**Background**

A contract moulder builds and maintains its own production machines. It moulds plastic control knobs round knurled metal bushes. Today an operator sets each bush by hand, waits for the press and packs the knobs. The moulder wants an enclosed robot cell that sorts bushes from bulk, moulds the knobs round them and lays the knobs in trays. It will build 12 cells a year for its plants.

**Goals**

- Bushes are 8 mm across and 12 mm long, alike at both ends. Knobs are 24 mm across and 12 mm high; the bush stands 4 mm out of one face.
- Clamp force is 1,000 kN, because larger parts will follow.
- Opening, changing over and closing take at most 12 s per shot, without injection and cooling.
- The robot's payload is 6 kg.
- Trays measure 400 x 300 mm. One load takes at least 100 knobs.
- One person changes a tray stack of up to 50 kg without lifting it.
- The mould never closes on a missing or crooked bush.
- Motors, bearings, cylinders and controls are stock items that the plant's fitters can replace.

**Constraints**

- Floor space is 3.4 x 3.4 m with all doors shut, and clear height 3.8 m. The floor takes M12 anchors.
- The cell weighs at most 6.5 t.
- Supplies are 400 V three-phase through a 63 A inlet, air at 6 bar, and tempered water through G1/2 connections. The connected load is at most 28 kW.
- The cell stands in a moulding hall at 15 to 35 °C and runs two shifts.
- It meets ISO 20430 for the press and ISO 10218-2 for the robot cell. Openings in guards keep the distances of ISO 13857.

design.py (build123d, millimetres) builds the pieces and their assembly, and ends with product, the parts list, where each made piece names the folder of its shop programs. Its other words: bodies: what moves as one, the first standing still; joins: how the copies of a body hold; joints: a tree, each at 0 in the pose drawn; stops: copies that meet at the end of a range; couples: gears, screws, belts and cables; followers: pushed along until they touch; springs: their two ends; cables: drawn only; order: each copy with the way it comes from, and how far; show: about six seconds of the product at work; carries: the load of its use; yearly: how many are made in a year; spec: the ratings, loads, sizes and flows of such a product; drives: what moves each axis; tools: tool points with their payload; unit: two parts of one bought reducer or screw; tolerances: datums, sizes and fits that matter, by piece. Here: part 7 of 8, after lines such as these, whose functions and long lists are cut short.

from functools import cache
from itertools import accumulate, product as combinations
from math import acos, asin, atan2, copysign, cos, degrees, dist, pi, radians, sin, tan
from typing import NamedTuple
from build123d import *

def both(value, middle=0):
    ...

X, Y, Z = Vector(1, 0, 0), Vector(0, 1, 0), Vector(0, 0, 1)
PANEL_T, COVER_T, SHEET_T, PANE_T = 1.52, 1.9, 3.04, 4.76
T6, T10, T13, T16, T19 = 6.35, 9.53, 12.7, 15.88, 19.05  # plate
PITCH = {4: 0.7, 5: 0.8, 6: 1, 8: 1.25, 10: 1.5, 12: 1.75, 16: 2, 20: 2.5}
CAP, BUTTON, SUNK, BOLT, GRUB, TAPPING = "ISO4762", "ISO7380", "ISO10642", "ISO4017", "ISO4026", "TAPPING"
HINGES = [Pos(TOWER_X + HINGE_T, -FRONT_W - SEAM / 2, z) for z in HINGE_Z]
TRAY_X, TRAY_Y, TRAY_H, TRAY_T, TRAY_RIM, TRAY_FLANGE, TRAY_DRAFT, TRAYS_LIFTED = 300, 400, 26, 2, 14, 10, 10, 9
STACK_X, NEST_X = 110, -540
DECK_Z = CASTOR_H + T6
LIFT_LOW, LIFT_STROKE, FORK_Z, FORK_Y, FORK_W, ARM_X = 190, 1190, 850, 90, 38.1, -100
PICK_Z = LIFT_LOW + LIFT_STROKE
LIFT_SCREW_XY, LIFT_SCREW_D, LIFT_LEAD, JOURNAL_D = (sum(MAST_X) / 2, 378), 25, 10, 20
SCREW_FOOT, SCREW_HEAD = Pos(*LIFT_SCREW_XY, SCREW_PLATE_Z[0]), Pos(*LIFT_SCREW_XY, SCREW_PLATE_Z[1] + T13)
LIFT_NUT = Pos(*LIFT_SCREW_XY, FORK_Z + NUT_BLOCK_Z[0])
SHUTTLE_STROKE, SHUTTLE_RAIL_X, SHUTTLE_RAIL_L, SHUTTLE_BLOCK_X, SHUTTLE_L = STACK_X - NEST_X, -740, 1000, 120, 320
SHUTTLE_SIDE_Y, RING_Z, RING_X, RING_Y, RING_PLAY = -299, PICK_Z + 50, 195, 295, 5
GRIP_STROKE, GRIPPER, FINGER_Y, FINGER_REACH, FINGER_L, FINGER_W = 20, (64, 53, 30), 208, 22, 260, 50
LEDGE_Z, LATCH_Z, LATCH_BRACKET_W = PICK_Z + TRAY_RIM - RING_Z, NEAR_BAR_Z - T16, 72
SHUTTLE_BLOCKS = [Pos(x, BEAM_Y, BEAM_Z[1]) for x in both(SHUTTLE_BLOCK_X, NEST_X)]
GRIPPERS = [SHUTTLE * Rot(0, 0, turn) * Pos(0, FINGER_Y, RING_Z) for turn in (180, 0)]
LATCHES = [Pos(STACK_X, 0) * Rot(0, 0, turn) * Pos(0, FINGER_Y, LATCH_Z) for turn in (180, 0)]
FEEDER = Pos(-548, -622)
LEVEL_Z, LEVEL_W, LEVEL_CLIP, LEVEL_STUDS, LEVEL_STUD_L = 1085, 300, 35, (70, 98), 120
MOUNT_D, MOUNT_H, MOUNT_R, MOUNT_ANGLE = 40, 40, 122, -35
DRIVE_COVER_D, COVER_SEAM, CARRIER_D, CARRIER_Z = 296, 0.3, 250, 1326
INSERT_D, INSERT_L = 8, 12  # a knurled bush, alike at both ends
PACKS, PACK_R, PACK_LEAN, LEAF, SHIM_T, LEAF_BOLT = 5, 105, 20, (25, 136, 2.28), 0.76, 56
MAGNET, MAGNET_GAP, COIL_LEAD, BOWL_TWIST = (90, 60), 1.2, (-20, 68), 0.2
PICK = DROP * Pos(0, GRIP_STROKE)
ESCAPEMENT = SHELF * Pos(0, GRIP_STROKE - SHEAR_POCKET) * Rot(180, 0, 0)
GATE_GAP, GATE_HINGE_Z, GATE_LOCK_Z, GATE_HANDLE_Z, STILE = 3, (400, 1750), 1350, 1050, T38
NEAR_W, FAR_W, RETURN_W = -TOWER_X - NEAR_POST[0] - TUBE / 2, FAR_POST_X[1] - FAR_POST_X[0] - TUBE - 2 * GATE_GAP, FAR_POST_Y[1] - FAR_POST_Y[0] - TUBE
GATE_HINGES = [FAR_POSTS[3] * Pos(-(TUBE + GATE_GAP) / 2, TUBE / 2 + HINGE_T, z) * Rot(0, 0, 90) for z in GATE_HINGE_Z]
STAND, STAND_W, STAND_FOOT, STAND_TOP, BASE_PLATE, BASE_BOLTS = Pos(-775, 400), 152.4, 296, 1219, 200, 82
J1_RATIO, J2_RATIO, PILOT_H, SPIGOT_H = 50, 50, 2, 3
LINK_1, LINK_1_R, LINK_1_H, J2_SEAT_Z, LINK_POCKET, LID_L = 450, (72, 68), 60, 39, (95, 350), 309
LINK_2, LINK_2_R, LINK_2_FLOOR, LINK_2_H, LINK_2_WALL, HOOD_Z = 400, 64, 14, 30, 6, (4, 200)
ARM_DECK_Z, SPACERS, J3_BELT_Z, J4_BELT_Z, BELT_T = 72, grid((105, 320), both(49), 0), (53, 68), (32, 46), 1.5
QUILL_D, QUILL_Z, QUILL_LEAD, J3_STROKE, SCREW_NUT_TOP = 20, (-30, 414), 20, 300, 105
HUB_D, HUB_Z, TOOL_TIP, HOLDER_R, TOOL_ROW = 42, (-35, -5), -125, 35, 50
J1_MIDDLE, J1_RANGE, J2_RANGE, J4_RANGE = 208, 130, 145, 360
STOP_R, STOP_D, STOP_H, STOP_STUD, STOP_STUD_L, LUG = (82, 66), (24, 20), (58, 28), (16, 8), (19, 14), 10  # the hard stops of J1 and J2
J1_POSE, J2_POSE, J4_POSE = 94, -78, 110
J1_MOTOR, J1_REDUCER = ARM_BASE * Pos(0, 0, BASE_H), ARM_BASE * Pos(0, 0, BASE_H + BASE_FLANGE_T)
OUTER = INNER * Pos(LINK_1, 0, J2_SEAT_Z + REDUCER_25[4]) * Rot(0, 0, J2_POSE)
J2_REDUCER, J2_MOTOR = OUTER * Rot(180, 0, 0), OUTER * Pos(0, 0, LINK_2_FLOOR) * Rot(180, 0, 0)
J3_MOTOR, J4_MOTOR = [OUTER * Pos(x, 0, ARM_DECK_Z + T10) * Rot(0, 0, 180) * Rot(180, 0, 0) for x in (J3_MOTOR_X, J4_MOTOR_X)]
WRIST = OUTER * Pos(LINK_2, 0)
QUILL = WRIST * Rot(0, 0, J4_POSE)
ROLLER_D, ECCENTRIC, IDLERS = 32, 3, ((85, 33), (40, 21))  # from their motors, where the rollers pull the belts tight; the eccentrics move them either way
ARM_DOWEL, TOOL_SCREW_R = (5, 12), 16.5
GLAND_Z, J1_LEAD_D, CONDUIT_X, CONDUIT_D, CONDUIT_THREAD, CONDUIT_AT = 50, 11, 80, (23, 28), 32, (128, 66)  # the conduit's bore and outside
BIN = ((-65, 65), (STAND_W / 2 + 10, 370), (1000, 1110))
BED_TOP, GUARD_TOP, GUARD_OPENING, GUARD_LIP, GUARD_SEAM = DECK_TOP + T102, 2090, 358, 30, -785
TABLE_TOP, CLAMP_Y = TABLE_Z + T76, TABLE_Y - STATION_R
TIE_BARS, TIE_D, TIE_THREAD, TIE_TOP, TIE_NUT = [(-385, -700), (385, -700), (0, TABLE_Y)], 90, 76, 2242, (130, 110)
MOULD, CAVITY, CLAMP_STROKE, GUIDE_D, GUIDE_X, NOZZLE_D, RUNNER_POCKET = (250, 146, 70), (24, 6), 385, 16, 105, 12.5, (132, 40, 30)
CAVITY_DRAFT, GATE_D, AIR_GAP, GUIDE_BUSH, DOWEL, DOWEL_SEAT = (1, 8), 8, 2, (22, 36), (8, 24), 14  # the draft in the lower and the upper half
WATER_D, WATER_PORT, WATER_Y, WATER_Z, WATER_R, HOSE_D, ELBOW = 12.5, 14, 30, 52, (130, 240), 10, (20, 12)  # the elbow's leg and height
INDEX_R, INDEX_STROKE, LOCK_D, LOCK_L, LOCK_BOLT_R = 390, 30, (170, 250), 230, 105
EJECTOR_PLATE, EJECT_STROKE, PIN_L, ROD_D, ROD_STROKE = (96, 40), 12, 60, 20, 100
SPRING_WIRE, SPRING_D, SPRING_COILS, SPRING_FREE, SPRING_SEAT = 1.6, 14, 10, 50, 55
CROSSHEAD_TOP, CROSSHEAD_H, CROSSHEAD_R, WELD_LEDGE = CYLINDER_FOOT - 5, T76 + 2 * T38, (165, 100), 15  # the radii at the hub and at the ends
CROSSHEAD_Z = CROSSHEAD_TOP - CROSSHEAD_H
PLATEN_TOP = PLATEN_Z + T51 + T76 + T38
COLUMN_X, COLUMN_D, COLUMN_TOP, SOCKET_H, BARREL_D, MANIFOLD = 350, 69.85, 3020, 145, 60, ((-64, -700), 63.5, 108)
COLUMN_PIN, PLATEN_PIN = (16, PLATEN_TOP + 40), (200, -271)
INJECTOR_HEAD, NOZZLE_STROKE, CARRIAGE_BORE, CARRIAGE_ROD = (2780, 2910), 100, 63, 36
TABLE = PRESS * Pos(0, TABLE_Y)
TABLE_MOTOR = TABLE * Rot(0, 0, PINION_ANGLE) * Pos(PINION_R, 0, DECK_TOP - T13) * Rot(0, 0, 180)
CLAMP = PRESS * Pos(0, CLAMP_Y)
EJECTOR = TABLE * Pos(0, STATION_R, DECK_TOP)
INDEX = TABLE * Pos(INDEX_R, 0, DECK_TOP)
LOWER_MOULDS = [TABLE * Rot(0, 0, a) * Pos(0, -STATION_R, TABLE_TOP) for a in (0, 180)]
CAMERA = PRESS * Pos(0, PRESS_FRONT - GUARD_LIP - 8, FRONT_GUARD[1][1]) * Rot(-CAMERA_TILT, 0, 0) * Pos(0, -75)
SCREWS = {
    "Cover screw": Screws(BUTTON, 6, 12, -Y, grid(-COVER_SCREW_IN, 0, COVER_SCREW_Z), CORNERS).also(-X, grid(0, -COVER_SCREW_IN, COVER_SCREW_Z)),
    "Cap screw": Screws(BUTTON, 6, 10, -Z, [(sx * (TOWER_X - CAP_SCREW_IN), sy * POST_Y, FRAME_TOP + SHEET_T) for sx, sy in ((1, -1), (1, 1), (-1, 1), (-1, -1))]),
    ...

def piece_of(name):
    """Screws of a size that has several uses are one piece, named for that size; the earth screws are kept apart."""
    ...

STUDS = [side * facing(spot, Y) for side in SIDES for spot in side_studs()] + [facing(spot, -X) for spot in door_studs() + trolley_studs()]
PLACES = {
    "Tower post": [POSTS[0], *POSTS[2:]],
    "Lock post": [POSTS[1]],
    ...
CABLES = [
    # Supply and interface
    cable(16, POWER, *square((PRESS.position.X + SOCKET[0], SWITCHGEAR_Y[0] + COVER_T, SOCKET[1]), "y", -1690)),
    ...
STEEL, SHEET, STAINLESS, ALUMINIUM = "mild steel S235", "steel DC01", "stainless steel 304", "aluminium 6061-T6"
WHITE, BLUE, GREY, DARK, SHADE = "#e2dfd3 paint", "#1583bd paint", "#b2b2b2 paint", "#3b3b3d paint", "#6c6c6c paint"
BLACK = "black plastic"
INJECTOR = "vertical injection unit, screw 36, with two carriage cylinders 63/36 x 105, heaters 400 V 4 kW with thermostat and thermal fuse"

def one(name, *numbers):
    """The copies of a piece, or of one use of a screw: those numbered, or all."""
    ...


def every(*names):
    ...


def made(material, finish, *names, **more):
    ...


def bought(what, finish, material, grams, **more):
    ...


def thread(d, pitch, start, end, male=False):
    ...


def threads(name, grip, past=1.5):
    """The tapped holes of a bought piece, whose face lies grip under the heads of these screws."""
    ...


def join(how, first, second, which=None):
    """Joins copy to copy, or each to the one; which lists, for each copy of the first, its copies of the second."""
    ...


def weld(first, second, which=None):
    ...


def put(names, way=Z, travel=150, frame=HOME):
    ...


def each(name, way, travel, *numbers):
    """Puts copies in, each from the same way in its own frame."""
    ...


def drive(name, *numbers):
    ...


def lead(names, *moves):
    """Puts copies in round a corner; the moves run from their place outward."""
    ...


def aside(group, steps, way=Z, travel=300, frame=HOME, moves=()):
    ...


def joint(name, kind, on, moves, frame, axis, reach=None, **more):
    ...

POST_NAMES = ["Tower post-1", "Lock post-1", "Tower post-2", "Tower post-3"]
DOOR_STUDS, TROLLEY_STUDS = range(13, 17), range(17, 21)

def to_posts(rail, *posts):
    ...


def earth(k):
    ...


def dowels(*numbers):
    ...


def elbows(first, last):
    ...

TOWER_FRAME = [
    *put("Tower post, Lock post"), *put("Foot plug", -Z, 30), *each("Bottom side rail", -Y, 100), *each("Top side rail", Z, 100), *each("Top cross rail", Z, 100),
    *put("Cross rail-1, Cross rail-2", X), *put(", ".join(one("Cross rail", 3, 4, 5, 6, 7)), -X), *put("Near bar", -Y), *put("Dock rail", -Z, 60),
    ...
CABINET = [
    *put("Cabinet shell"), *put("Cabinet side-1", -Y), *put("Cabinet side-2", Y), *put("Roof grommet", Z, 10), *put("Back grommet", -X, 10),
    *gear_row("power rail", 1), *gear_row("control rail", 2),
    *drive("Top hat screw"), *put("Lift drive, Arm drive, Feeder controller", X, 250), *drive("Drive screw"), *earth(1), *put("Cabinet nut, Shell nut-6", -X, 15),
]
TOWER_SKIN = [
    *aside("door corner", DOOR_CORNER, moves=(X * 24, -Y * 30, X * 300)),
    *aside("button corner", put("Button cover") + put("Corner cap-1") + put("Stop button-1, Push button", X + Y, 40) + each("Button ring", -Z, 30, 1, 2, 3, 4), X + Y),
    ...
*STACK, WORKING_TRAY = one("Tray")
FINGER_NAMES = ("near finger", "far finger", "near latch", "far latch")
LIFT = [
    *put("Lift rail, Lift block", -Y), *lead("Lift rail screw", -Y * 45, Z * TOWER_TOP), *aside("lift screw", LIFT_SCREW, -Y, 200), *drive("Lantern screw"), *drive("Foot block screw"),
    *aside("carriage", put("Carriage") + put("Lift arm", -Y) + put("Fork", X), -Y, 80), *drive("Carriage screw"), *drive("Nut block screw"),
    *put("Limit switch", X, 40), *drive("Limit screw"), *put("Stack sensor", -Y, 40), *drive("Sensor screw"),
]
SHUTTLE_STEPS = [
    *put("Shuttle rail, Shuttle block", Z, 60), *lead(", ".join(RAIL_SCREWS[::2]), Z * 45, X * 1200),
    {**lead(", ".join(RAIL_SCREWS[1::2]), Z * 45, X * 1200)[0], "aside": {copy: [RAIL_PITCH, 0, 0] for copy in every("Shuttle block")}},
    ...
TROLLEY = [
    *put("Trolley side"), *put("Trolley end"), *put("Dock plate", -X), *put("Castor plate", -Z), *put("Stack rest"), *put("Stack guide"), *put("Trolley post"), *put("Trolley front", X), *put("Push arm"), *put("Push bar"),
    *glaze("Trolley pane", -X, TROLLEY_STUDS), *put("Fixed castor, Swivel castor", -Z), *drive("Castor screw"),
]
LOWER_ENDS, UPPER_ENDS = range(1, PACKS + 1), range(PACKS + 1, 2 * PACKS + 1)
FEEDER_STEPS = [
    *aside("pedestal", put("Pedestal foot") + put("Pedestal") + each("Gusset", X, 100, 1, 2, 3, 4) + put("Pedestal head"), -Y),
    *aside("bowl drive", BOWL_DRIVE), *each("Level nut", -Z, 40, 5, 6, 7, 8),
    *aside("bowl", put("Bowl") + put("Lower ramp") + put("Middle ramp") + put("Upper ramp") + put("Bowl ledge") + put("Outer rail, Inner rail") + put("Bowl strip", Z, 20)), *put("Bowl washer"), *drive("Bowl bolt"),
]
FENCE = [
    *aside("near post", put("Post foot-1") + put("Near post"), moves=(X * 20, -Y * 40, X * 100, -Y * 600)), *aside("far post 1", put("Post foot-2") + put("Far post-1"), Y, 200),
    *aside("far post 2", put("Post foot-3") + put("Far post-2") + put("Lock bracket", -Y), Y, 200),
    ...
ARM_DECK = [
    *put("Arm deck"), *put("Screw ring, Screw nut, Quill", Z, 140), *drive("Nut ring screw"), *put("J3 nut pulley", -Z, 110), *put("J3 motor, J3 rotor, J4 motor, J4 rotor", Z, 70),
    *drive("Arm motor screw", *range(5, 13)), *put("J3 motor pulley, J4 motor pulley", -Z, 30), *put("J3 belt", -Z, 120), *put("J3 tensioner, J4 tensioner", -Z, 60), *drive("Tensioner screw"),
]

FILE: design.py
OUTER_LINK = [
    *put("Outer link"), *put("J2 motor, J2 rotor"), *drive("Arm motor screw", 1, 2, 3, 4), *put("J2 wave generator", -Z, 30),
    *put("J2 reducer, J2 flexspline", -Z, 30), *drive("J2 case screw"), *drive("Stop lug", 2),
    *put("Spline ring, Spline nut"), *drive("Spline ring screw"), *put("J4 nut pulley"), *put("J4 belt"), *put("Deck spacer"), *aside("arm deck", ARM_DECK, Z, 150), *drive("Deck screw"),
    *aside("hood", put("Hood") + put("Hood top") + put("Conduit fitting-2, Cable bush-4") + put("Gland nut-2", -Z, 250), Z, 450), *drive("Hood screw"),
]
ARM = [
    *put("Base foot"), *put("Arm base"), *drive("Base foot screw"), *each("Gland", Z, 20),
    *aside("J1 drive", put("Base flange") + put("J1 motor, J1 rotor", -Z) + drive("J1 motor screw") + put("J1 wave generator", Z, 30) + put("J1 reducer, J1 flexspline", Z, 30) + drive("J1 case screw")),
    *drive("Base flange screw"), *put("J1 stop", Z, 20),
    *aside("inner link", put("Inner link") + each("Arm dowel", -Z, 15, 1, 2) + drive("Stop lug", 1) + put("J2 stop", Z, 20)), *drive("J1 output screw"),
    *put("Link lid"), *drive("Link lid screw"), *aside("outer link", OUTER_LINK), *drive("J2 output screw"),
    *aside("tool", put("Tool hub") + each("Arm dowel", -Z, 15, 3) + put("Tool plate", -Z) + drive("Tool screw") + put("Cable bush-5", -Z, 10) + put("Insert holder, Suction cup", -Z) + drive("Holder screw"), -Z, 60), *drive("Hub screw"),
]
STAND_STEPS = [
    *put("Stand foot"), *put("Stand"), *each("Gusset", X, 100, 5, 6, 7), *put("Stand head"), *put("Conduit bracket", X), *put("Conduit fitting-1", Z, 20), *put("Gland nut-1", -Z, 20), *dowels(1, 2),
    *earth(3), *put("Bin shelf", Y), *drive("Bin screw"), *lead("Reject bin", Z * 25, Y * 400),
]

NEAR_POSTS, FAR_PRESS_POSTS = ("Rear post", "Bed post", "Front post"), ("Far rear post", "Far bed post", "Far front post")
PRESS_FRAME = [
    *put("Long channel"), *put("End channel, Pack bearer"), *put("Press foot plate", -Z, 40), *each("Press rib", X, 150), *put(", ".join(NEAR_POSTS + FAR_PRESS_POSTS)),
    *each("Side sill", X, 100), *each("Vent sill", X, 100), *each("Rear sill", X, 100), *put("Vent skin-1", -X), *put("Vent skin-2", X), *put("Bulkhead", -Y),
    *put("Near rim, Far rim"), *put("Nut bar", Y, 1150), *put("End rim, Cross rim"), *earth(5), *drive("Fixing screw"),
    *[step for k in range(1, 7) for step in aside(f"mount {k}", put(f"Press mount-{k}") + put(f"Mount nut-{k}"), -Z, 110)],
]


def lower_mould(k):
    ejector = aside(f"ejector plate {k}", put(f"Ejector plate-{k}") + each("Ejector pin", Z, 20, 2 * k - 1, 2 * k), -Z, 70)
    return aside(f"lower mould {k}", put(f"Lower mould-{k}") + each("Guide bush", Z, 40, 2 * k - 1, 2 * k) + elbows(4 * k - 3, 4 * k) + put(f"Ejector spring-{k}", -Z, 70) + ejector)


TABLE_STEPS = [
    *put("Table"), *each("Guide bush", Z, 40, 5, 6), *dowels(*range(9, 15)), *elbows(13, 16), *put("Belt ring", -Z), *drive("Belt ring screw"),
    *aside("table hub", put("Table hub") + put("Hub liner", Z, 90)), *drive("Table hub screw"),
]
PLATEN = [
    *put("Platen face"), *put("Platen core"), *put("Platen back"), *put("Column socket"), *put("Platen pin", Z, 15), *dowels(15, 16),
    *aside("upper mould", put("Upper mould") + put("Guide pin", -Z, 40) + elbows(9, 12) + put("Hot runner", Z, 80), -Z), *drive("Mould bolt", *range(9, 13)),
]
CLAMP_UNIT = [
    *put("Bed"), *put("Clamp cylinder, Clamp ram, Ejector cylinder, Ejector rod, Index cylinder, Index pin, Rod lock", -Z, 200), *drive("Cylinder bolt"), *drive("Ejector bolt"), *drive("Rod lock bolt"),
    *aside("table drive", put("Table motor plate") + put("Table motor, Table rotor", -Z, 200) + drive("Table motor screw"), -Z, 200), *drive("Motor plate screw"), *put("Table pinion"),
    *dowels(*range(3, 9)), *elbows(17, 20), *put("Tie bush, Slide pad"), *drive("Bush screw"), *drive("Pad screw"), *put("Table belt"), *aside("table", TABLE_STEPS), *put("Table collar"), *drive("Collar screw"),
    *lower_mould(1), *lower_mould(2), *drive("Mould bolt", *range(1, 9)),
    *aside("crosshead", put("Crosshead-1") + put("Crosshead core") + put("Crosshead-2"), -Z), *drive("Ram bolt"), *put("Tie bar", Z, 1100), *each("Tie nut", Z, 130, 4, 5, 6),
    *aside("platen", PLATEN, Z, 400), *each("Tie nut", Z, 180, 1, 2, 3), *put("Guide column", Z, 160), *put("Column pin", Y, 105), *put("Injection unit, Carriage rod", Z, 400), *put("Manifold"), *drive("Manifold bolt"),
]
SWITCHGEAR = [
    *put("Switchgear shell"), *put("Socket side", -Y), *put("Switchgear side", Y), *put("Stop button-3", Y, 40), *each("Button ring", -Z, 30, 6),
    *put("Entry grommet, Bumper", X, 20), *put("Duct grommet", -Z, 10), *earth(4),
    *put("Press controller", -X, 350), *drive("Controller screw"), *each("Shell nut", -Z, 15, 1, 2, 3, 4, 5), *put("Mains socket", -Y), *drive("Socket screw"),
]
PRESS_STEPS = [
    *aside("press frame", PRESS_FRAME, -X), *put("Power pack", Z, 1100), *drive("Pack bolt"), *aside("deck", put("Press deck") + put("Deck lip", -Z)), *drive("Press deck screw"),
    *aside("clamp unit", CLAMP_UNIT, Z, 800), *drive("Bed bolt"),
    *put("Rear skin", -Y), *put("Hatch", -Y), *drive("Hatch screw"),
    *aside("front skin", put("Front skin") + put("Water block, Grease pump", Y) + drive("Service screw") + each("Shell nut", -Z, 15, 7, 8, 9, 10), Y), *drive("End skin screw"),
    *put("Side skin-1", X), *put("Side skin-2", -X), *drive("Side skin screw"),
    *aside("switchgear", SWITCHGEAR, -X), *drive("Switchgear screw"),
    *aside("switchgear lid", put("Switchgear lid") + put("Switch handle", -X) + each("Button ring", -Z, 100, 7), -X), *drive("Switchgear lid screw"),
    *aside("far guard", put("Far guard") + put("Guard post", X) + put("Corner post-2", -Y) + put("Guard stay-3, Guard stay-4", -X) + put("Sight pane", X) + drive("Sight pane screw"), -X),
    *aside("near guard", put("Near guard") + put("Corner post-1", -Y) + put("Guard door", X) + drive("Guard door screw") + aside("gate stop", put("Gate stop") + put("Stop nut-1", -Z, 30), Z, 30) + put("Stop nut-2", -Z, 20), X),
    *[step for k in (1, 2) for step in aside(f"guard corner {k}", put(f"Guard corner-{k}") + put(f"Pane angle-{k}", Y), -Y)],
    *aside("front guard", put("Front guard") + put("Guard stay-1, Guard stay-2", Y), Y), *drive("Guard screw"), *drive("Stay bolt"), *drive("Corner screw"), *put("Rear pane", -Y), *drive("Rear pane screw"),
    *aside("camera", put("Camera bracket") + put("Camera", Z, 50, CAMERA) + put("Ring light", -Z, 50, CAMERA) + drive("Camera screw")), *drive("Bracket screw"),
    *put("Canopy"), *drive("Canopy screw"), *each("Pane nut", Z, 40, *range(len(STUDS) + 1, len(PLACES["Pane nut"]) + 1)), *each("Cable bush", Z, 10, 6),
]

HAND_OVER, PICK_DOWN = PICK_Z - FORK_Z - TRAYS_LIFTED * TRAY_H, PICK.position.Z - 3.8 - QUILL.position.Z - TOOL_TIP


def reach(place, tool_angle, elbow, spot=(0, 0)):
    """The arm's moves that bring a spot of its tool over a place, with the elbow to the right (1) or left (-1)."""
    dx, dy, _ = place.position - Vector(spot).rotate(Axis.Z, tool_angle) - STAND.position
    j2 = elbow * acos((dx * dx + dy * dy - LINK_1 ** 2 - LINK_2 ** 2) / (2 * LINK_1 * LINK_2))
    j1 = degrees(atan2(dy, dx) - atan2(LINK_2 * sin(j2), LINK_1 + LINK_2 * cos(j2))) % 360
    return {"J1": j1 - J1_MIDDLE - J1_POSE, "J2": degrees(j2) - J2_POSE, "J4": tool_angle - j1 - degrees(j2) - J4_POSE}


product = {
    "name": "Insert-moulding robot cell",
    "yearly": 12,
    "pieces": {
        **made(STEEL, WHITE, "Tower post", "Lock post", "Foot plug", "Bottom side rail", "Top side rail", "Top cross rail", "Cross rail", "Mid rail", "Near bar", "Valve rail", "Side block", "Front block", "Guide plate"),
        **made(SHEET, BLUE, "Hinge cover", "Button cover", "Plain cover", "Fence cover", "Lamp cap", "Corner cap"),
        **made(SHEET, WHITE, "Side panel", "Front panel", "Back panel", "Door"),
        **made(STEEL, WHITE, "Panel stiffener", "Lock plate"),
        **made(STEEL, "zinc steel", "Lower lock plate"),
        **made(SHEET, SHADE, "Cabinet shell", "Cabinet side", "Cabinet lid"),
        **made("PC", "clear", "Side pane", "Door pane", "Lower door"),
        **made(ALUMINIUM, "aluminium", "Handle", "Handle post"),
        "Tower foot": bought("levelling foot 115, M16", BLACK, "steel", 620, threads=[thread(16, 2, (0, 0, 48), (0, 0, 130), True)]),
        "Foot nut": {"bought": "ISO4032 M16"},
        "Pane stud": {"bought": "STUD M4x12", "finish": WHITE},
        "Pane nut": {"bought": "ISO4032 M4"},
        "Cabinet nut": {"bought": "ISO4032 M4"},
        "Earth tag": bought("toothed ring terminal M6 for an earth wire of 6 mm2", "brass", "brass", 3),
        "Hinge leaf": bought("screw-on hinge 80 x 78", "#55555a paint", "zinc", 110, threads=threads("Hinge screw", COVER_T)),
        "Door leaf": bought("screw-on hinge 80 x 78", "#55555a paint", "zinc", 100, threads=threads("Door screw", PANEL_T)),
        "Guard lock": bought("magnetic guard lock 24 V 6 W, 500 N, two channels", "grey plastic", "PA6", 450),
        "Lamp base": bought("signal tower 70, LED 24 V 6 W", "#2e2e30 plastic", "PC", 190),
        **{f"{colour} lamp": bought("signal tower 70, LED 24 V 6 W", f"{shade} plastic", "PC", 70) for colour, shade in (("Green", "#2c7032"), ("Yellow", "#cfb52e"), ("Red", "#a32a35"))},
        "Stop button": bought("emergency stop button 22, 24 V, two NC contacts", "#5a2224 plastic", "PA6", 60, threads=[thread(22, 1, (0, 0, 0), (0, 0, -24), True)]),
        "Push button": bought("push button 22, 24 V", BLACK, "PA6", 30, threads=[thread(22, 1, (0, 0, 0), (0, 0, -24), True)]),
        "Button ring": bought("knurled ring nut M22 x 1", BLACK, "PA6", 3, threads=[thread(22, 1, (0, 0, -COVER_T), (0, 0, -COVER_T - 6))]),
        "Roof grommet": bought("split cable entry seal 560 x 70 for 2 mm sheet, IP54", "black rubber", "rubber", 260),
        "Back grommet": bought("split cable entry seal 400 x 40 for 2 mm sheet, IP54", "black rubber", "rubber", 110),
        "Cable bush": bought("push-in grommet 13 x 9", "black rubber", "rubber", 1),
        "Top hat rail": bought("top-hat rail 35 x 7.5", "zinc steel", "steel", 190),
        "Isolator": bought("enclosed main isolator 400 V 25 A, lockable, IP65, with two glands", "yellow plastic", "PC", 450),
        "Breakers": bought("circuit breaker block 400 V 16 A, six poles", "white plastic", "PA6", 700),
        "Contactor": bought("pair of safety contactors 400 V 18 A, coils 24 V", "grey plastic", "PA6", 960),
        "End stop": bought("end stop for top-hat rail", "grey plastic", "PA6", 12, threads=[thread(4, 0.7, (24, 0, 0), (7.5, 0, 0))]),
        "Power supply": bought("power supply 24 V 10 A", "aluminium", "aluminium", 900),
        "Safety controller": bought("safety controller 24 V", "yellow plastic", "PC", 300),
        "PLC": bought("PLC 24 V with 32 inputs, 24 outputs and Ethernet", "dark grey plastic", "PC", 750),
        "Terminals": bought("terminal strip, 40 ways", "grey plastic", "PA6", 460),
        "Lift drive": bought("servo drive 230 V 750 W with safe torque off", BLACK, "aluminium", 1600),
        "Arm drive": bought("four-axis servo drive 230 V 1600 W with safe torque off, safe stop and safely limited position", BLACK, "aluminium", 6000),
        "Feeder controller": bought("vibratory feeder controller 230 V 6 A, two channels, variable frequency", "grey paint", "aluminium", 1400),
        "Valve terminal": bought("valve terminal 24 V, eight valves, four with vacuum ejector and switch", "dark grey plastic", "aluminium", 1500),
        "Air unit": bought("air service unit G1/4, 6 bar, with dump valve 24 V", "dark grey plastic", "aluminium", 1100),
        **made("ABS", "#3a3a3c plastic", "Tray"),
        **made(STEEL, WHITE, "Trolley side", "Trolley end", "Castor plate", "Stack rest", "Trolley post", "Push arm", "Push bar", "Dock rail", "Dock bracket",
               "Mast upright", "Rail seat", "Screw plate", "Shuttle beam", "Nest beam", "Nest leg", "Nest flange", "Near latch bracket", "Far latch bracket", "Dock plate"),
        **made(SHEET, WHITE, "Trolley front", "Stack guide", "Chain guide"),
        **made("PC", "#a4a4a8 plastic", "Trolley pane"),
        **made("acetal (POM)", "white plastic", "Dock guide"),
        **made(STEEL, GREY, "Carriage", "Lift arm", "Fork"),
        **made(ALUMINIUM, "aluminium", "Lantern", "Foot block", "Nut block", "Shuttle base", "Shuttle side", "Shuttle ring", "Nest plate"),
        **made(STAINLESS, "stainless steel", "Finger bar"),
        "Swivel castor": bought("swivel castor 100, polyurethane, 150 kg", "#262628 plastic", "steel", 750),
        "Fixed castor": bought("fixed castor 100, polyurethane, 150 kg", "#262628 plastic", "steel", 600),
        "Dock lock": bought("magnetic safety switch with 500 N holding magnet, 24 V", "yellow plastic", "PA6", 320),
        "Lift rail": bought("linear guide HGH20, 1600 long", "steel", "steel", 3500),
        "Lift block": bought("linear guide HGH20, 1600 long", "steel", "steel", 300, threads=threads("Carriage screw", T13)),
        "Ball screw": bought("ball screw 25 x 10 with finished ends", "steel", "steel", 5000, threads=[thread(20, 1, (0, 0, 28), (0, 0, 40), True)]),
        "Ball nut": bought("ball screw 25 x 10 with finished ends", "steel", "steel", 520),
        "Thrust outer ring": bought("angular contact ball bearing 7204", "steel", "steel", 75),
        "Thrust inner ring": bought("angular contact ball bearing 7204", "steel", "steel", 35),
        "Foot outer ring": bought("sealed deep groove ball bearing 6004", "steel", "steel", 45),
        "Foot inner ring": bought("sealed deep groove ball bearing 6004", "steel", "steel", 24),
        "Shaft nut": bought("self-locking shaft nut M20 x 1", "steel", "steel", 25, threads=[thread(20, 1, (0, 0, 0), (0, 0, 8))]),
        "Coupling": bought("bellows coupling 17/19 with clamp hubs, 15 N m", "aluminium", "aluminium", 140),
        "Lift motor": bought("servo motor 230 V 750 W 2.4 N m, brake 24 V, multi-turn encoder", "black paint", "aluminium", 2500),
        "Lift rotor": bought("servo motor 230 V 750 W 2.4 N m, brake 24 V, multi-turn encoder", "steel", "steel", 800),
        "Buffer": bought("polyurethane buffer 16 x 24, M6", "#c8892c plastic", "TPU", 8, threads=[thread(6, 1, (0, 0, 0), (0, 0, -8), True)]),
        "Limit switch": bought("inductive limit switch 24 V", "orange plastic", "PBT", 40),
        "Stack sensor": bought("laser sensor 24 V", "blue plastic", "PBT", 45),
        "Shuttle rail": bought("linear guide HGH15, 1000 long", "steel", "steel", 1450),
        "Shuttle block": bought("linear guide HGH15, 1000 long", "steel", "steel", 180, threads=threads("Shuttle block screw", T10)),
        "Rodless barrel": bought("rodless air cylinder 25 x 650 with shock absorbers and reed switches", "aluminium", "aluminium", 2400),
        "Rodless slider": bought("rodless air cylinder 25 x 650 with shock absorbers and reed switches", "aluminium", "aluminium", 300, threads=threads("Slider screw", T10)),
        "Gripper body": bought("guided air cylinder 16 x 20, double acting, with reed switches", "aluminium", "aluminium", 280, threads=threads("Gripper screw", T16)),
        "Gripper slide": bought("guided air cylinder 16 x 20, double acting, with reed switches", "steel", "steel", 130, threads=threads("Finger screw", SHEET_T)),
        **made(STEEL, WHITE, "Pedestal foot", "Pedestal", "Gusset", "Track stand", "Shear shelf"),
        **made(STEEL, GREY, "Pedestal head"),
        **made(ALUMINIUM, "aluminium", "Level plate", "Bowl carrier"),
        **made(STEEL, "zinc steel", "Feeder base", "Spring block"),
        **made("spring steel", "blackened steel", "Spring leaf"),
        **made(STAINLESS, "stainless steel", "Leaf spacer", "Gap shim", "Bowl", "Lower ramp", "Middle ramp", "Upper ramp", "Bowl strip", "Bowl ledge", "Outer rail", "Inner rail",
               "Drive cover", "Track", "Chute", "Chute bracket", "Shear"),
        **made(STEEL, DARK, "Near post", "Far post", "Hinge post", "Post foot", "Fence upright", "Hinge stile", "Lock stile", "Lock bracket", "Near rail", "Far rail", "Return rail", "Liner bar", "Fence filler"),
        **made("PC", "clear", "Fence liner"),
        "Level stud": {"bought": f"ROD M12x{LEVEL_STUD_L}"},
        "Level nut": {"bought": "ISO4032 M12"},
        "Bowl washer": {"bought": "ISO7089 M12"},
        "Rubber mount": bought("anti-vibration mount 40 x 40, M8 stud and socket", "#d8d8d8 plastic", "rubber", 110,
                               threads=[thread(8, 1.25, (0, 0, MOUNT_H), (0, 0, MOUNT_H + 12), True), thread(8, 1.25, (0, 0, 0), (0, 0, 12))]),
        "Leaf washer": bought("heavy washer DIN 7349 M8", "zinc steel", "steel", 9),
        "Feeder magnet": bought("electromagnetic vibrator actuator 230 V 150 W, coil and armature", "copper", "steel", 4200),
        "Armature": bought("electromagnetic vibrator actuator 230 V 150 W, coil and armature", "steel", "steel", 530, threads=threads("Armature screw", T19 + SHIM_T, 0)),
        "Track vibrator": bought("linear feeder unit 230 V 20 W, 140 long", GREY, "steel", 1700, threads=threads("Track screw", T13)),  # its top shakes by a tenth, and is drawn fast to its foot
        "Track sensor": bought("fibre-optic track sensor 24 V", "grey plastic", "PBT", 40),
        **{name: bought(f"welded wire mesh 20 x 100 x 3, cut {round(width)} wide", DARK, STEEL, round(6.2 * width)) for name, width in (("Near mesh", NEAR_W), ("Far mesh", FAR_W - 2 * STILE), ("Return mesh", RETURN_W))},
        **made(STEEL, WHITE, "Stand foot", "Stand", "Stand head", "Conduit bracket"),
        **made(SHEET, SHADE, "Bin shelf", "Reject bin"),
        **made(ALUMINIUM, WHITE, "Base foot", "Arm base", "Base flange", "Inner link", "Outer link"),
        **made("aluminium 5052-H32", WHITE, "Link lid", "Hood", "Hood top"),
        **made(ALUMINIUM, "aluminium", "Deck spacer", "Arm deck", "Tool hub", "Tool plate", "Insert holder"),
        "Gland nut": bought("lock nut M32 x 1.5", BLACK, "PA6", 6, threads=[thread(CONDUIT_THREAD, 1.5, (0, 0, 0), (0, 0, -6))]),
        "Conduit fitting": bought("swivel fitting M32 x 1.5 for corrugated conduit 23/28", BLACK, "PA6", 40, threads=[thread(CONDUIT_THREAD, 1.5, (0, 0, 0), (0, 0, -10), True)]),
        **{f"{axis} stop": bought(f"steel stop pin with polyurethane sleeve {d} x {height}, M{stud}", "#c8892c plastic", "TPU", grams, threads=[thread(stud, PITCH[stud], (0, 0, 0), (0, 0, -length), True)])
           for axis, d, height, stud, length, grams in zip(("J1", "J2"), STOP_D, STOP_H, STOP_STUD, STOP_STUD_L, (175, 38))},
        "Arm dowel": {"bought": "ISO2338 {}x{}".format(*ARM_DOWEL)},
        "Gland": bought("cable gland M25 x 1.5", BLACK, "PA6", 25, threads=[thread(25, 1.5, (0, 0, 0), (0, 0, -10), True)]),
        **{f"{axis} {part}": bought(what, finish, material, round(grams * share))
           for axis, what, grams in (("J1", "servo motor 230 V 750 W 2.4 N m, absolute encoder", 2600), ("J2", "servo motor 230 V 400 W 1.27 N m, absolute encoder", 1400),
                                     ("J3", "servo motor 230 V 200 W 0.64 N m, brake 24 V, absolute encoder", 1300), ("J4", "servo gearmotor 230 V 200 W 0.64 N m, 5:1, absolute encoder", 1450))
           for part, finish, material, share in (("motor", "black paint", "aluminium", 0.75), ("rotor", "steel", "steel", 0.25))},
        **{f"{axis} {part}": bought(f"strain wave reducer unit, size {size}, 50:1, with clamp hub, crossed-roller bearing and seal", "steel", "steel", round(grams * share),
                                    **({"threads": threads(f"{axis} output screw", grip, 2)} if part == "flexspline" else {}))
           for axis, size, grams, grip in (("J1", 32, 3200, 18), ("J2", 25, 1500, 19)) for part, share in (("reducer", 0.6), ("flexspline", 0.28), ("wave generator", 0.12))},
        **{name: bought(f"timing pulley 5M, {teeth} teeth, {'with clamp hub' if 'motor' in name else 'bored to size'}", "aluminium", "aluminium", grams)
           for name, teeth, grams in (("J3 motor pulley", 32, 70), ("J3 nut pulley", 32, 45), ("J4 motor pulley", 20, 22), ("J4 nut pulley", 60, 210))},
        "J3 belt": bought("timing belt 440-5M", "black rubber", "rubber", 20),
        "J4 belt": bought("timing belt 675-5M", "black rubber", "rubber", 28),
        # The roller of a tensioner turns on its eccentric; the two are drawn as one
        **{f"{axis} tensioner": bought(f"eccentric belt tensioner {ROLLER_D} x {ARM_DECK_Z - low:g}, M5", "steel", "steel", grams, threads=threads("Tensioner screw", T10))
           for axis, low, grams in (("J3", J3_BELT_Z[0], 95), ("J4", J4_BELT_Z[0], 190))},
        "Spline ring": bought("rotary ball spline nut 20", "steel", "steel", 200),
        "Spline nut": bought("rotary ball spline nut 20", "steel", "steel", 330),
        **{name: bought("ball screw 20 x 20, splined and hollow, with rotary nut", "steel", "steel", grams) for name, grams in (("Screw ring", 220), ("Screw nut", 290), ("Quill", 720))},
        "Suction cup": bought("bellows suction cup 20 on a spring stem, M5", "#3060a0 plastic", "brass", 45, threads=[thread(5, 0.8, (0, 0, HUB_Z[0] - T6), (0, 0, HUB_Z[0] - T6 - 12))]),
        **made(STEEL, GREY, "Long channel", "End channel", "Pack bearer", "Press foot plate", "Press rib", "Rear post", "Far rear post", "Bed post", "Far bed post", "Front post", "Far front post",
               "Side sill", "Rear sill", "Vent sill", "Near rim", "Far rim", "Nut bar", "End rim", "Cross rim", "Bed", "Table", "Table motor plate", "Platen face", "Platen core", "Platen back", "Column socket"),
        **made("structural steel S355", GREY, "Crosshead", "Crosshead core"),
        **made(SHEET, GREY, "Press deck", "Deck lip", "Rear skin", "Hatch", "Side skin", "Front skin", "Vent skin", "Bulkhead", "Switchgear shell", "Switchgear side", "Socket side", "Switchgear lid",
               "Guard corner", "Near guard", "Far guard", "Guard door", "Front guard", "Camera bracket"),
        **made(STEEL, GREY, "Guard post", "Corner post", "Pane angle", "Guard stay"),
        **made("PC", "clear", "Rear pane", "Sight pane", "Canopy"),
        **made(STEEL, "zinc steel", "Table hub", "Table collar"),
        **made("cast iron", GREY, "Tie bush"),
        **made("steel C45", GREY, "Guide column"),
        **made("phosphor bronze", "bronze", "Slide pad"),
        **made("alloy steel 42CrMo4", "steel", "Lower mould", "Upper mould"),
        **made("steel C45", "steel", "Ejector plate"),
        **made("spring steel", "steel", "Ejector spring"),
        **made(ALUMINIUM, "aluminium", "Manifold", "Belt ring"),
        "Press mount": bought("machine levelling mount 120, M20", GREY, "steel", 2400, threads=[thread(20, 2.5, (0, 0, 50), (0, 0, 150), True)]),
        "Press controller": bought("press control panel 400 V 63 A with main switch, circuit breakers, table servo drive and 24 V supply", "dark grey paint", "steel", 45000),
        "Mains socket": bought("CEE inlet 400 V 63 A with plug", "#b2b2b2 plastic", "PA6", 1200),
        "Switch handle": bought("lockable door handle for a main switch, M22, with shaft", "yellow plastic", "PA6", 140, threads=[thread(22, 1, (0, 0, 0), (0, 0, -14), True)]),
        "Power pack": bought("hydraulic power pack 400 V 15 kW, two stages, 160 l/min, 210 bar, 250 l, with cooler, relief and regenerative valves", "#2a2a2c paint", "steel", 480000),
        "Table motor": bought("servo gearmotor 400 V 2 kW 9.5 N m, planetary 35:1, brake 24 V, absolute encoder", "black paint", "steel", 19000),
        "Table rotor": bought("servo gearmotor 400 V 2 kW 9.5 N m, planetary 35:1, brake 24 V, absolute encoder", "steel", "steel", 7000),
        "Table pinion": bought("timing pulley AT20, 32 teeth, with clamp hub", "steel", "steel", 5800),
        "Table belt": bought("timing belt 25 AT20 x 3240", "black rubber", "rubber", 780),
        "Tie bar": bought("hard-chromed tie bar 90 with M76 x 4 ends", "chrome", "steel", 81000,
                          threads=[thread(76, 4, (0, 0, PLATEN_TOP - 20), (0, 0, TIE_TOP), True), thread(76, 4, (0, 0, CROSSHEAD_Z + 20), (0, 0, CROSSHEAD_Z - TIE_NUT[1] - 8), True)]),
        "Tie nut": bought("tie-bar tension nut M76 x 4", GREY, "steel", 6500, threads=[thread(76, 4, (0, 0, 0), (0, 0, TIE_NUT[1]))]),
        "Clamp cylinder": bought("hydraulic cylinder 250/180 x 400, 210 bar, with load-holding valve and position transducer", GREY, "steel", 122500),
        "Clamp ram": bought("hydraulic cylinder 250/180 x 400, 210 bar, with load-holding valve and position transducer", "chrome", "steel", 104000, threads=threads("Ram bolt", CROSSHEAD_H, 4)),
        "Injection unit": bought(INJECTOR, GREY, "steel", 350000),
        "Carriage rod": bought(INJECTOR, "chrome", "steel", 1800, threads=[thread(20, 2.5, (0, 0, COLUMN_TOP), (0, 0, COLUMN_TOP - 30), True)]),
        "Rod lock": bought("spring-applied safety rod lock for a bar of 90, holds 50 kN, released at 70 bar, with switch 24 V", GREY, "steel", 32000),
        **{name: bought("hydraulic index pin cylinder 40/20 x 30, 70 bar, hardened nose 16, with end switches", finish, "steel", grams) for name, finish, grams in (("Index cylinder", GREY, 2900), ("Index pin", "chrome", 600))},
        "Guide bush": bought("hardened guide bush 16 x 22 x 36", "steel", "steel", 50),
        "Hub liner": bought("wrapped plain bush 120 x 125 x 80, PTFE lined", "bronze", "steel", 600),
        "Water elbow": bought("swivel push-in elbow M14 x 1.5 for tube 10", "brass", "brass", 40, threads=[thread(WATER_PORT, 1.5, (0, 0, 0), (0, 0, -9), True)]),
        "Water block": bought("mould water manifold G1/2 with two flow regulators", "aluminium", "aluminium", 1500),
        "Grease pump": bought("grease pump 24 V 20 W with a divider for ten lines", "grey plastic", "aluminium", 2600),
        **{name: bought("hydraulic cylinder 40/20 x 100, 70 bar, with end switches", finish, "steel", grams) for name, finish, grams in (("Ejector cylinder", GREY, 4400), ("Ejector rod", "chrome", 800))},
        "Hot runner": bought("hot runner with two nozzles, heaters 230 V 900 W with thermostat and thermal fuse", "steel", "steel", 950),
        "Entry grommet": bought("split cable entry seal 280 x 80 for 2 mm sheet, IP54", "black rubber", "rubber", 150),
        "Duct grommet": bought("split cable entry seal 200 x 70 for 2 mm sheet, IP54", "black rubber", "rubber", 95),
        "Bumper": {"bought": "FOOT 20x10"},
        "Shell nut": {"bought": "ISO4032 M6"},
        "Mount nut": {"bought": "ISO4035 M20"},
        "Dowel": {"bought": "ISO2338 {}x{}".format(*DOWEL)},
        "Platen pin": {"bought": f"ISO2338 {DOWEL[0]}x45"},
        "Column pin": {"bought": f"ISO2338 {COLUMN_PIN[0]}x100"},
        "Ejector pin": {"bought": f"ISO2338 {INSERT_D}x{PIN_L}"},
        "Guide pin": {"bought": f"ISO2338 {GUIDE_D}x50"},
        "Stop nut": {"bought": "ISO4032 M8"},
        "Camera": bought("smart camera 24 V with lens, Ethernet", "#d8b21c paint", "aluminium", 220),
        "Ring light": bought("LED ring light 90, 24 V 5 W", "black paint", "aluminium", 160, threads=threads("Camera screw", SHEET_T + 5)),
        **{piece_of(name): {"bought": f"{s.standard} {'' if s.standard == TAPPING else 'M'}{s.d}x{s.length}", "finish": "zinc steel"} for name, s in SCREWS.items()},
    },
    "bodies": {
        "frame": ["Tower post-1"],
        "door": every("Door", "Lock plate-1", "Door pane", "Handle-1", *one("Handle post", 1, 2), "Handle screw", "Door screw", *one("Door leaf", 1, 2), *one("Pane stud", *DOOR_STUDS), *one("Pane nut", *DOOR_STUDS)),
        "gate": every("Hinge stile", "Lock stile", "Far rail", "Far mesh", "Lock plate-2", "Handle-2", *one("Handle post", 3, 4), "Gate handle screw", "Gate screw", *one("Door leaf", 5, 6)),
        "lower door": every("Lower door", "Lower lock plate", "Lock plate screw", "Lower door screw", *one("Door leaf", 3, 4)),
        "trolley": every("Trolley side", "Trolley end", "Dock plate", "Castor plate", "Stack rest", "Stack guide", "Trolley post", "Push arm", "Push bar", "Trolley front", "Trolley pane",
                         "Fixed castor", "Swivel castor", "Castor screw", *one("Pane stud", *TROLLEY_STUDS), *one("Pane nut", *TROLLEY_STUDS)),
        "carriage": every("Carriage", "Lift arm", "Fork", "Lift block", "Carriage screw", "Nut block", "Nut block screw", "Ball nut", "Ball nut screw", "Buffer", *STACK),
        "lift screw": every("Ball screw", "Thrust inner ring", "Foot inner ring", "Shaft nut", "Coupling", "Lift rotor"),
        "shuttle": every("Shuttle block", "Shuttle block screw", "Rodless slider", "Slider screw", "Shuttle base", "Shuttle side", "Shuttle side screw", "Shuttle ring", "Ring screw",
                         *one("Gripper body", 1, 2), *one("Gripper screw", 1, 2, 3, 4)),
        **{name: every(f"Gripper slide-{k}", f"Finger bar-{k}", *one("Finger screw", 2 * k - 1, 2 * k), *one("Finger pin", 2 * k - 1, 2 * k)) for k, name in enumerate(FINGER_NAMES, 1)},
        "tray": [WORKING_TRAY],
        "escapement": every("Gripper slide-5", "Shear", "Shear screw"),
        "bowl": every("Bowl carrier", "Gap shim", "Armature", "Armature screw", "Bowl", "Bowl washer", "Bowl bolt", "Lower ramp", "Middle ramp", "Upper ramp", "Bowl strip", "Bowl ledge", "Outer rail", "Inner rail",
                      *[copy for name in ("Spring block", "Block bolt", "Leaf spacer", "Leaf washer", "Leaf bolt") for copy in one(name, *UPPER_ENDS)]),
        "J1 rotor": every("J1 rotor", "J1 wave generator"),
        "inner link": every("J1 flexspline", "J1 output screw", "Inner link", "Link lid", "Link lid screw", "J2 flexspline", "J2 output screw", "Stop lug-1", "J2 stop", *one("Arm dowel", 1, 2)),
        "outer link": every("Outer link", "J2 reducer", "J2 case screw", "J2 motor", "J3 motor", "J4 motor", "Arm motor screw", "Arm deck", "Deck spacer", "Deck screw", "Spline ring", "Spline ring screw",
                            "Screw ring", "Nut ring screw", "J3 belt", "J4 belt", "J3 tensioner", "J4 tensioner", "Tensioner screw", "Hood", "Hood top", "Hood screw", "Conduit fitting-2", "Gland nut-2", "Cable bush-4", "Stop lug-2"),
        "J2 rotor": every("J2 rotor", "J2 wave generator"),
        "J3 rotor": every("J3 rotor", "J3 motor pulley"),
        "J4 rotor": every("J4 rotor", "J4 motor pulley"),
        "screw nut": every("Screw nut", "J3 nut pulley"),
        "spline nut": every("Spline nut", "J4 nut pulley"),
        "quill": every("Quill", "Tool hub", "Hub screw", "Tool plate", "Tool screw", "Insert holder", "Suction cup", "Holder screw", "Cable bush-5", "Arm dowel-3"),
        "table": every("Table", "Table hub", "Table hub screw", "Belt ring", "Belt ring screw", "Lower mould", "Ejector spring", *one("Mould bolt", *range(1, 9)),
                       "Hub liner", "Guide bush", *one("Dowel", *range(9, 15)), *one("Water elbow", *range(1, 9), *range(13, 17))),
        **{f"ejector plate {k}": every(f"Ejector plate-{k}", *one("Ejector pin", 2 * k - 1, 2 * k)) for k in (1, 2)},
        "ejector": every("Ejector rod"),
        "index pin": every("Index pin"),
        "table rotor": every("Table rotor", "Table pinion"),
        "clamp": every("Crosshead", "Crosshead core", "Hot runner", "Clamp ram", "Ram bolt", "Tie bar", "Tie nut", "Platen face", "Platen core", "Platen back", "Upper mould", "Guide pin", *one("Mould bolt", *range(9, 13)),
                       "Column socket", "Guide column", "Column pin", "Carriage rod", "Platen pin", "Manifold", "Manifold bolt", *one("Dowel", 15, 16), *one("Water elbow", *range(9, 13))),
        "injector": every("Injection unit"),
    },
    "joins": [
        # Frame: MIG fillet and butt welds
        *[link for post, k in zip(POST_NAMES, range(1, 5)) for piece in ("Foot plug", "Side block", "Front block") for link in weld(f"{piece}-{k}", post)],
        *[link for rail in ("Bottom side rail", "Top side rail") for link in to_posts(f"{rail}-1", 0, 3) + to_posts(f"{rail}-2", 1, 2)],
        *to_posts("Top cross rail-1", 2, 3), *to_posts("Top cross rail-2", 0, 1), *to_posts("Near bar", 0, 3),
        *[link for k in range(1, 8) for link in to_posts(f"Cross rail-{k}", *((0, 1) if k < 3 else (2, 3)))],
        *weld("Mid rail", "Lock post"), *weld("Mid rail", "Mast upright-2"), *weld("Guide plate", "Mid rail"), *weld("Valve rail", "Cross rail-5"),
        # Covers and cabinet: TIG stitches
        *weld("Lamp cap", "Hinge cover"), *weld("Corner cap-1", "Button cover"), *weld("Corner cap-2", "Plain cover"), *weld("Corner cap-3", "Fence cover"),
        *weld("Cabinet side", "Cabinet shell"),
        *join("press", "Roof grommet", "Cabinet shell"), *join("press", "Back grommet", "Cabinet shell"),
        *[[bush, wall, "press"] for bush, wall in zip(every("Cable bush"), every("Guide plate", "Guide plate", "Lamp cap", "Hood top", "Tool plate", "Canopy"))],
        *weld("Panel stiffener", "Side panel"), *weld("Lock plate-1", "Door"), *weld("Lock plate-2", "Lock stile"),
        *[[stud, sheet, "press"] for stud, sheet in zip(every("Pane stud"), ["Side panel-1"] * 6 + ["Side panel-2"] * 6 + ["Door-1"] * 4 + ["Trolley front-1"] * 4)],
        *weld("Trolley end", "Trolley side", [(1, 2)] * 2), *weld("Castor plate", "Trolley side", [(1, 2)] * 2), *weld("Stack rest", "Trolley end", [(1, 2)] * 2),
        *weld("Stack guide", "Trolley side"), *weld("Trolley post", "Trolley side"), *weld("Push arm", "Trolley post"), *weld("Push bar", "Push arm"), *weld("Trolley front", "Trolley post"),
        *weld("Dock rail", "Bottom side rail"), *weld("Dock bracket", "Bottom side rail", [(2,), (1,)]),
        *weld("Mast upright", "Bottom side rail-2"), *weld("Mast upright", "Top side rail-2"), *weld("Rail seat", "Mast upright"), *weld("Screw plate", "Mast upright", [(1, 2)] * 2),
        *weld("Near latch bracket", "Near bar"), *weld("Far latch bracket", "Guide plate"), *weld("Dock plate", "Trolley end-1"), *weld("Lift arm", "Carriage"), *weld("Fork", "Lift arm"),
        *weld("Shuttle beam", "Cross rail", [(2, 6)]), *weld("Nest beam", "Cross rail-6"), *weld("Nest leg", "Nest beam"), *weld("Nest flange", "Nest leg"), *weld("Chain guide", "Tower post-3"),
        *join("press", "Foot inner ring", "Ball screw"), *join("clamp", "Coupling", "Ball screw"), *join("clamp", "Coupling", "Lift rotor"),
        *join("rests", STACK[0], "Fork"), *[[upper, lower, "rests"] for lower, upper in zip(STACK, STACK[1:])],
        *weld("Pedestal", "Pedestal foot"), *weld("Pedestal head", "Pedestal"), *weld("Track stand", "Shuttle beam"),
        *[link for k in range(1, 8) for to in (("Pedestal", "Pedestal foot") if k < 5 else ("Stand", "Stand foot")) for link in weld(f"Gusset-{k}", to)],
        *weld("Lower ramp", "Bowl"), *weld("Middle ramp", "Bowl"), *weld("Upper ramp", "Bowl"),
        *[[strip, to, "weld"] for strip, to in zip(every("Bowl strip"), every("Bowl", "Lower ramp", "Middle ramp", "Outer rail"))],
        *weld("Bowl ledge", "Bowl"), *weld("Outer rail", "Bowl ledge"), *weld("Inner rail", "Bowl ledge"), *weld("Shear shelf", "Track stand"), *weld("Chute", "Chute bracket"),
        *weld("Near post", "Post foot-1"), *weld("Far post", "Post foot", [(2,), (3,), (4,)]), *weld("Hinge post", "Post foot-5"),
        *weld("Lock bracket", "Far post-2"), *weld("Fence filler", "Far post-3"), *weld("Liner bar", "Fence upright", [(1,), (2,)]),
        *weld("Near rail", "Fence upright", [(1, 2)] * 2), *weld("Far rail", "Hinge stile"), *weld("Far rail", "Lock stile"), *weld("Return rail", "Fence upright", [(3, 4)] * 2 + [(5, 6)] * 2),
        *weld("Near mesh", "Near rail"), *weld("Far mesh", "Far rail"), *weld("Return mesh", "Return rail", [(1, 2), (3, 4)]),
        *weld("Stand", "Stand foot"), *weld("Stand head", "Stand"), *weld("Conduit bracket", "Stand head"), *weld("Hood top", "Hood"), *join("rests", "Reject bin", "Bin shelf"),
        *[[pin, part, "press"] for pin, part in zip(every("Arm dowel"), every("Inner link", "Inner link", "Tool hub"))],
        *[link for axis, hub in (("J1", "wave generator"), ("J2", "wave generator"), ("J3", "motor pulley"), ("J4", "motor pulley")) for link in join("clamp", f"{axis} {hub}", f"{axis} rotor")],
        *join("glue", "J3 nut pulley", "Screw nut"), *join("glue", "J4 nut pulley", "Spline nut"),  # retaining compound
        *weld("End channel", "Long channel", [(1, 2)] * 3), *weld("Pack bearer", "Long channel", [(1, 2)] * 2), *weld("Press foot plate", "Long channel"), *weld("Press rib", "Long channel"), *weld("Press rib", "Press foot plate"),
        *[link for k, rim, posts in ((1, "Near rim", NEAR_POSTS), (2, "Far rim", FAR_PRESS_POSTS)) for post in posts for to in (f"Long channel-{k}", rim) for link in weld(post, to)],
        *[link for rim in ("Near rim", "Far rim") for other in ("End rim", "Cross rim") for link in weld(rim, other)],
        *[link for name, first in (("Side sill", 0), ("Vent sill", 1)) for k in range(4) for post in (NEAR_POSTS, FAR_PRESS_POSTS)[k // 2][first:first + 2] for link in weld(f"{name}-{k + 1}", post)],
        *weld("Nut bar-1", "Near rim"), *weld("Nut bar-2", "Far rim"),
        *weld("Rear sill", "Rear post"), *weld("Rear sill", "Far rear post"), *weld("Vent skin", "Vent sill", [(1, 2), (3, 4)]), *weld("Deck lip", "Press deck"),
        *weld("Switchgear side", "Switchgear shell"), *weld("Socket side", "Switchgear shell"), *weld("Guard post", "Far guard"),
        *weld("Corner post-1", "Near guard"), *weld("Corner post-2", "Far guard"), *weld("Pane angle", "Guard corner"),
        *[[stay, guard, "weld"] for stay, guard in zip(every("Guard stay"), ["Front guard-1"] * 2 + ["Far guard-1"] * 2)],
        *[[pin, part, "press"] for pin, part in zip(every("Dowel"), ["Stand head-1"] * 2 + ["Bed-1"] * 6 + ["Table-1"] * 6 + ["Platen face-1"] * 2)],
        *[[bush, part, "press"] for bush, part in zip(every("Guide bush"), ["Lower mould-1"] * 2 + ["Lower mould-2"] * 2 + ["Table-1"] * 2)],
        *join("press", "Hub liner", "Table hub"), *join("press", "Column pin", "Column socket"), *join("press", "Platen pin", "Platen back"),
        *weld("Platen core", "Platen face"), *weld("Platen back", "Platen core"), *weld("Column socket", "Platen back"), *weld("Crosshead", "Crosshead core"),
        *weld("Bulkhead", "Bed post"), *weld("Bulkhead", "Far bed post"),

        *join("clamp", "Table pinion", "Table rotor"), *join("press", "Guide pin", "Upper mould"), *join("press", "Ejector pin", "Ejector plate"),
        *join("glue", "Bumper", "Switchgear shell"), *join("press", "Entry grommet", "Switchgear shell"), *join("press", "Duct grommet", "Switchgear shell"),
    ],
    "joints": [
        # The locks' magnets hold the doors shut; open, they are held by hand
        joint("door", "hinge", "frame", "door", HINGES[0], -Z, (0, 180), holds_by="hand"),
        joint("lower door", "hinge", "frame", "lower door", HINGES[2], -Z, (0, 180), holds_by="hand"),
        joint("gate", "hinge", "frame", "gate", GATE_HINGES[0], -Z, (0, 170), holds_by="hand"),
        joint("trolley", "slide", "frame", "trolley", Pos(STACK_X, 0, DECK_Z), X, (0, 600), comes_out=True, lifts_off=True, after={"lower door": 120}),
        # The lowest 12 mm set the stack on the trolley; the stack sensor stops the lift at the top tray
        joint("lift", "slide", "frame", "carriage", LIFT_NUT, Z, (LIFT_LOW - FORK_Z, PICK_Z - FORK_Z)),
        joint("lift screw", "hinge", "frame", "lift screw", SCREW_HEAD, Z),
        joint("shuttle", "slide", "frame", "shuttle", SHUTTLE_BLOCKS[0], X, (0, SHUTTLE_STROKE)),
        *[joint(name, "slide", "shuttle", name, place, Y, (0, GRIP_STROKE)) for name, place in zip(FINGER_NAMES[:2], GRIPPERS)],
        *[joint(name, "slide", "frame", name, place, Y, (-GRIP_STROKE, 0)) for name, place in zip(FINGER_NAMES[2:], LATCHES)],
        joint("tray", "slide", "shuttle", "tray", Pos(NEST_X, 0, PICK_Z), Z, (0, LATCH_Z - RING_Z), comes_out=True, lifts_off=True, after={"shuttle": SHUTTLE_STROKE}),
        # The bowl has no pivot: its ten leaves twist it about this axis and lift it by a tenth, near 50 Hz
        joint("bowl", "hinge", "frame", "bowl", FEEDER * Pos(0, 0, CARRIER_Z), Z, both(BOWL_TWIST), flexes="Spring leaf-1"),
        joint("escapement", "slide", "frame", "escapement", ESCAPEMENT, Y, (0, GRIP_STROKE)),
        # These are the arm's own ranges, from stop to stop. In the cell, its drive's safely limited positions keep it off the fence, the tower and the press.
        joint("J1", "hinge", "frame", "inner link", J1_REDUCER * Pos(0, 0, 49), Z, both(J1_RANGE, -J1_POSE)),
        joint("J2", "hinge", "inner link", "outer link", OUTER * Pos(0, 0, -39), Z, both(J2_RANGE, -J2_POSE)),
        joint("J4", "hinge", "outer link", "spline nut", WRIST * Pos(0, 0, 9), Z, both(J4_RANGE, -J4_POSE)),
        joint("J3", "slide", "spline nut", "quill", WRIST * Pos(0, 0, 20), Z, (-J3_STROKE, 0), after=reach(STAND * Pos(0, BIN[1][1] - 60), 180, -1)),
        joint("J1 motor", "hinge", "frame", "J1 rotor", J1_MOTOR, Z),
        *[joint(f"{axis} motor", "hinge", "outer link", f"{axis} rotor", motor, -Z) for axis, motor in (("J2", J2_MOTOR), ("J3", J3_MOTOR), ("J4", J4_MOTOR))],
        joint("screw nut", "hinge", "outer link", "screw nut", WRIST * Pos(0, 0, 92), Z),
        # The table turns only with the clamp open, and the ejector and the index pin back.
        joint("table", "hinge", "frame", "table", TABLE * Pos(0, 0, TABLE_TOP - 30), Z, (0, 180)),
        joint("table motor", "hinge", "frame", "table rotor", TABLE_MOTOR, Z),
        joint("ejector", "slide", "frame", "ejector", EJECTOR, Z, (0, ROD_STROKE)),
        joint("index pin", "slide", "frame", "index pin", INDEX, Z, (0, INDEX_STROKE)),
        *[joint(f"ejector plate {k}", "slide", "table", f"ejector plate {k}", mould * Pos(HOLDER_R, 0, 40), Z, (0, EJECT_STROKE)) for k, mould in enumerate(LOWER_MOULDS, 1)],
        joint("clamp", "slide", "frame", "clamp", CLAMP * Pos(0, 0, BED_TOP), Z, (-CLAMP_STROKE, 0)),
        joint("injector", "slide", "clamp", "injector", CLAMP * Pos(0, 0, sum(INJECTOR_HEAD) / 2), Z, (0, NOZZLE_STROKE)),
    ],
    "couples": [
        {"follows": "lift screw", "drive": "lift", "ratio": -360 / LIFT_LEAD, "between": ["Ball screw-1", "Ball nut-1"], "unit": True},
        {"follows": "J1 motor", "drive": "J1", "ratio": -J1_RATIO, "between": ["J1 wave generator-1", "J1 flexspline-1"], "unit": True},
        {"follows": "J2 motor", "drive": "J2", "ratio": J2_RATIO, "between": ["J2 wave generator-1", "J2 flexspline-1"], "unit": True},
        {"follows": "screw nut", "drive": "J3", "ratio": -360 / QUILL_LEAD, "between": ["Screw nut-1", "Quill-1"], "unit": True},
        {"follows": "J3 motor", "drive": "screw nut", "between": ["J3 motor pulley-1", "J3 nut pulley-1"], "belt": "J3 belt-1"},
        {"follows": "J4 motor", "drive": "J4", "between": ["J4 motor pulley-1", "J4 nut pulley-1"], "belt": "J4 belt-1"},
        {"follows": "table motor", "drive": "table", "between": ["Table pinion-1", "Belt ring-1"], "belt": "Table belt-1"},
    ],
    "drives": [
        {"joint": "lift", "by": ["Lift motor-1", "Lift rotor-1"], "rated": 1350, "peak": 4000, "speed": 250, "brake": True},
        {"joint": "shuttle", "by": ["Rodless barrel-1", "Rodless slider-1"], "rated": 295, "peak": 295, "speed": 400},
        *[{"joint": name, "by": [f"Gripper body-{k}", f"Gripper slide-{k}"], "rated": 120, "peak": 120, "speed": 100} for k, name in enumerate((*FINGER_NAMES, "escapement"), 1)],  # 120 N to shut, 90 to open
        {"joint": "bowl", "by": ["Feeder magnet-1", "Armature-1"], "rated": 20, "peak": 30, "speed": 60},
        {"joint": "J1", "by": ["J1 motor-1", "J1 rotor-1"], "rated": 90, "peak": 200, "speed": 350},
        {"joint": "J2", "by": ["J2 motor-1", "J2 rotor-1"], "rated": 47, "peak": 90, "speed": 550},
        {"joint": "J3", "by": ["J3 motor-1", "J3 rotor-1"], "rated": 150, "peak": 450, "speed": 1000, "brake": True, "with": "J4"},
        {"joint": "J4", "by": ["J4 motor-1", "J4 rotor-1"], "rated": 8, "peak": 10, "speed": 1200},
        {"joint": "table", "by": ["Table motor-1", "Table rotor-1"], "rated": 1400, "peak": 1500, "speed": 72, "brake": True},  # the drive limits the peak to what the belt bears
        {"joint": "clamp", "by": ["Clamp cylinder-1", "Clamp ram-1"], "rated": 1000000, "peak": 1000000, "speed": 105},
        {"joint": "ejector", "by": ["Ejector cylinder-1", "Ejector rod-1"], "rated": 8800, "peak": 8800, "speed": 250},
        {"joint": "index pin", "by": ["Index cylinder-1", "Index pin-1"], "rated": 8800, "peak": 8800, "speed": 150},
        {"joint": "injector", "by": ["Carriage rod-1", "Injection unit-1"], "rated": 29000, "peak": 29000, "speed": 100},  # at 70 bar
    ],
    "order": [
        *aside("tower frame", TOWER_FRAME), *aside("foot 1", put("Tower foot-1") + put("Foot nut-1"), -Z, 70), *aside("foot 2", put("Tower foot-2") + put("Foot nut-2"), -Z, 70),
        *aside("foot 3", put("Tower foot-3") + put("Foot nut-3"), -Z, 70), *aside("foot 4", put("Tower foot-4") + put("Foot nut-4"), -Z, 70),
        *each("Cable bush", Z, 10, 1, 2), *LIFT, *put("Dock guide, Dock lock", Z, 40), *drive("Dock guide screw"), *drive("Dock lock screw"), *put("Valve terminal", Y, 150), *put("Air unit", Z, 20), *drive("Valve screw"), *earth(2),
        *aside("cabinet", CABINET, -X), *lead(", ".join(one("Cabinet screw", 1, 2)), Z * 60, X * 800), *lead(", ".join(one("Cabinet screw", 3, 4)), -Z * 40, X * 800),
        *lead("Cabinet lid", X * 8 + Z * 3, -Y * 800), *drive("Cabinet lid screw"),
        *SHUTTLE_STEPS, *each("Guard lock", -Y, 60, 1, 2, 3), *lead(", ".join(one("Lock screw", *range(1, 7))), -Y * 90, X * 200),
        *put("Front panel", X), *drive("Front panel screw"), *aside("trolley", TROLLEY, X, 500), *TOWER_SKIN,
        *aside("press", PRESS_STEPS, -X), *aside("stand", STAND_STEPS, Y, 500), *aside("arm", ARM, Z, 900),
        *drive("Base bolt", 1), *drive("Base bolt", 2), *lead(*one("Base bolt", 3), Z * 35, X * 150, Z * 900), *drive("Base bolt", 4), *FENCE, *FEEDER_STEPS,
    ],
    "tools": [{"on": "Tool plate-1", "at": list((QUILL * Pos(0, 0, TOOL_TIP)).position), "payload_kg": 6}],
    "springs": [{"copy": leaf, "from": ["frame", list((place * Pos(0, 0, -LEAF_BOLT)).position)], "to": ["bowl", list((place * Pos(0, 0, LEAF_BOLT)).position)]}
                for leaf, place in zip(every("Spring leaf"), PLACES["Spring leaf"])]
    + [{"copy": f"Ejector spring-{k}", "from": ["table", list((mould * Pos(0, 0, SPRING_SEAT)).position)], "to": [f"ejector plate {k}", list((mould * Pos(0, 0, T13)).position)]}
       for k, mould in enumerate(LOWER_MOULDS, 1)],
    "followers": [{"joint": f"ejector plate {k}", "between": [f"Ejector plate-{k}", "Ejector rod-1"], "toward": -1} for k in (1, 2)],
    "stops": [{"joint": "trolley", "at": 0, "between": ["Dock plate-1", "Dock lock-1"]},
              *[{"joint": axis, "at": end, "between": [f"Stop lug-{k}", f"{axis} stop-{n}"]}
                for k, axis, ends in ((1, "J1", both(J1_RANGE, -J1_POSE)), (2, "J2", both(J2_RANGE, -J2_POSE))) for n, end in enumerate(ends, 1)]],
    "carries": [{"on": every("Fork"), "newtons": 500}, {"on": every("Stack rest"), "newtons": 500}],
    "cables": CABLES,
    # The hub is clocked true and screwed down, and its dowel holes are reamed on into the table. An ejector plate is reamed in its pocket, through its mould's pin holes.
    "tolerances": {"together": [["Table hub", "Table"], ["Ejector plate", "Lower mould"]]},
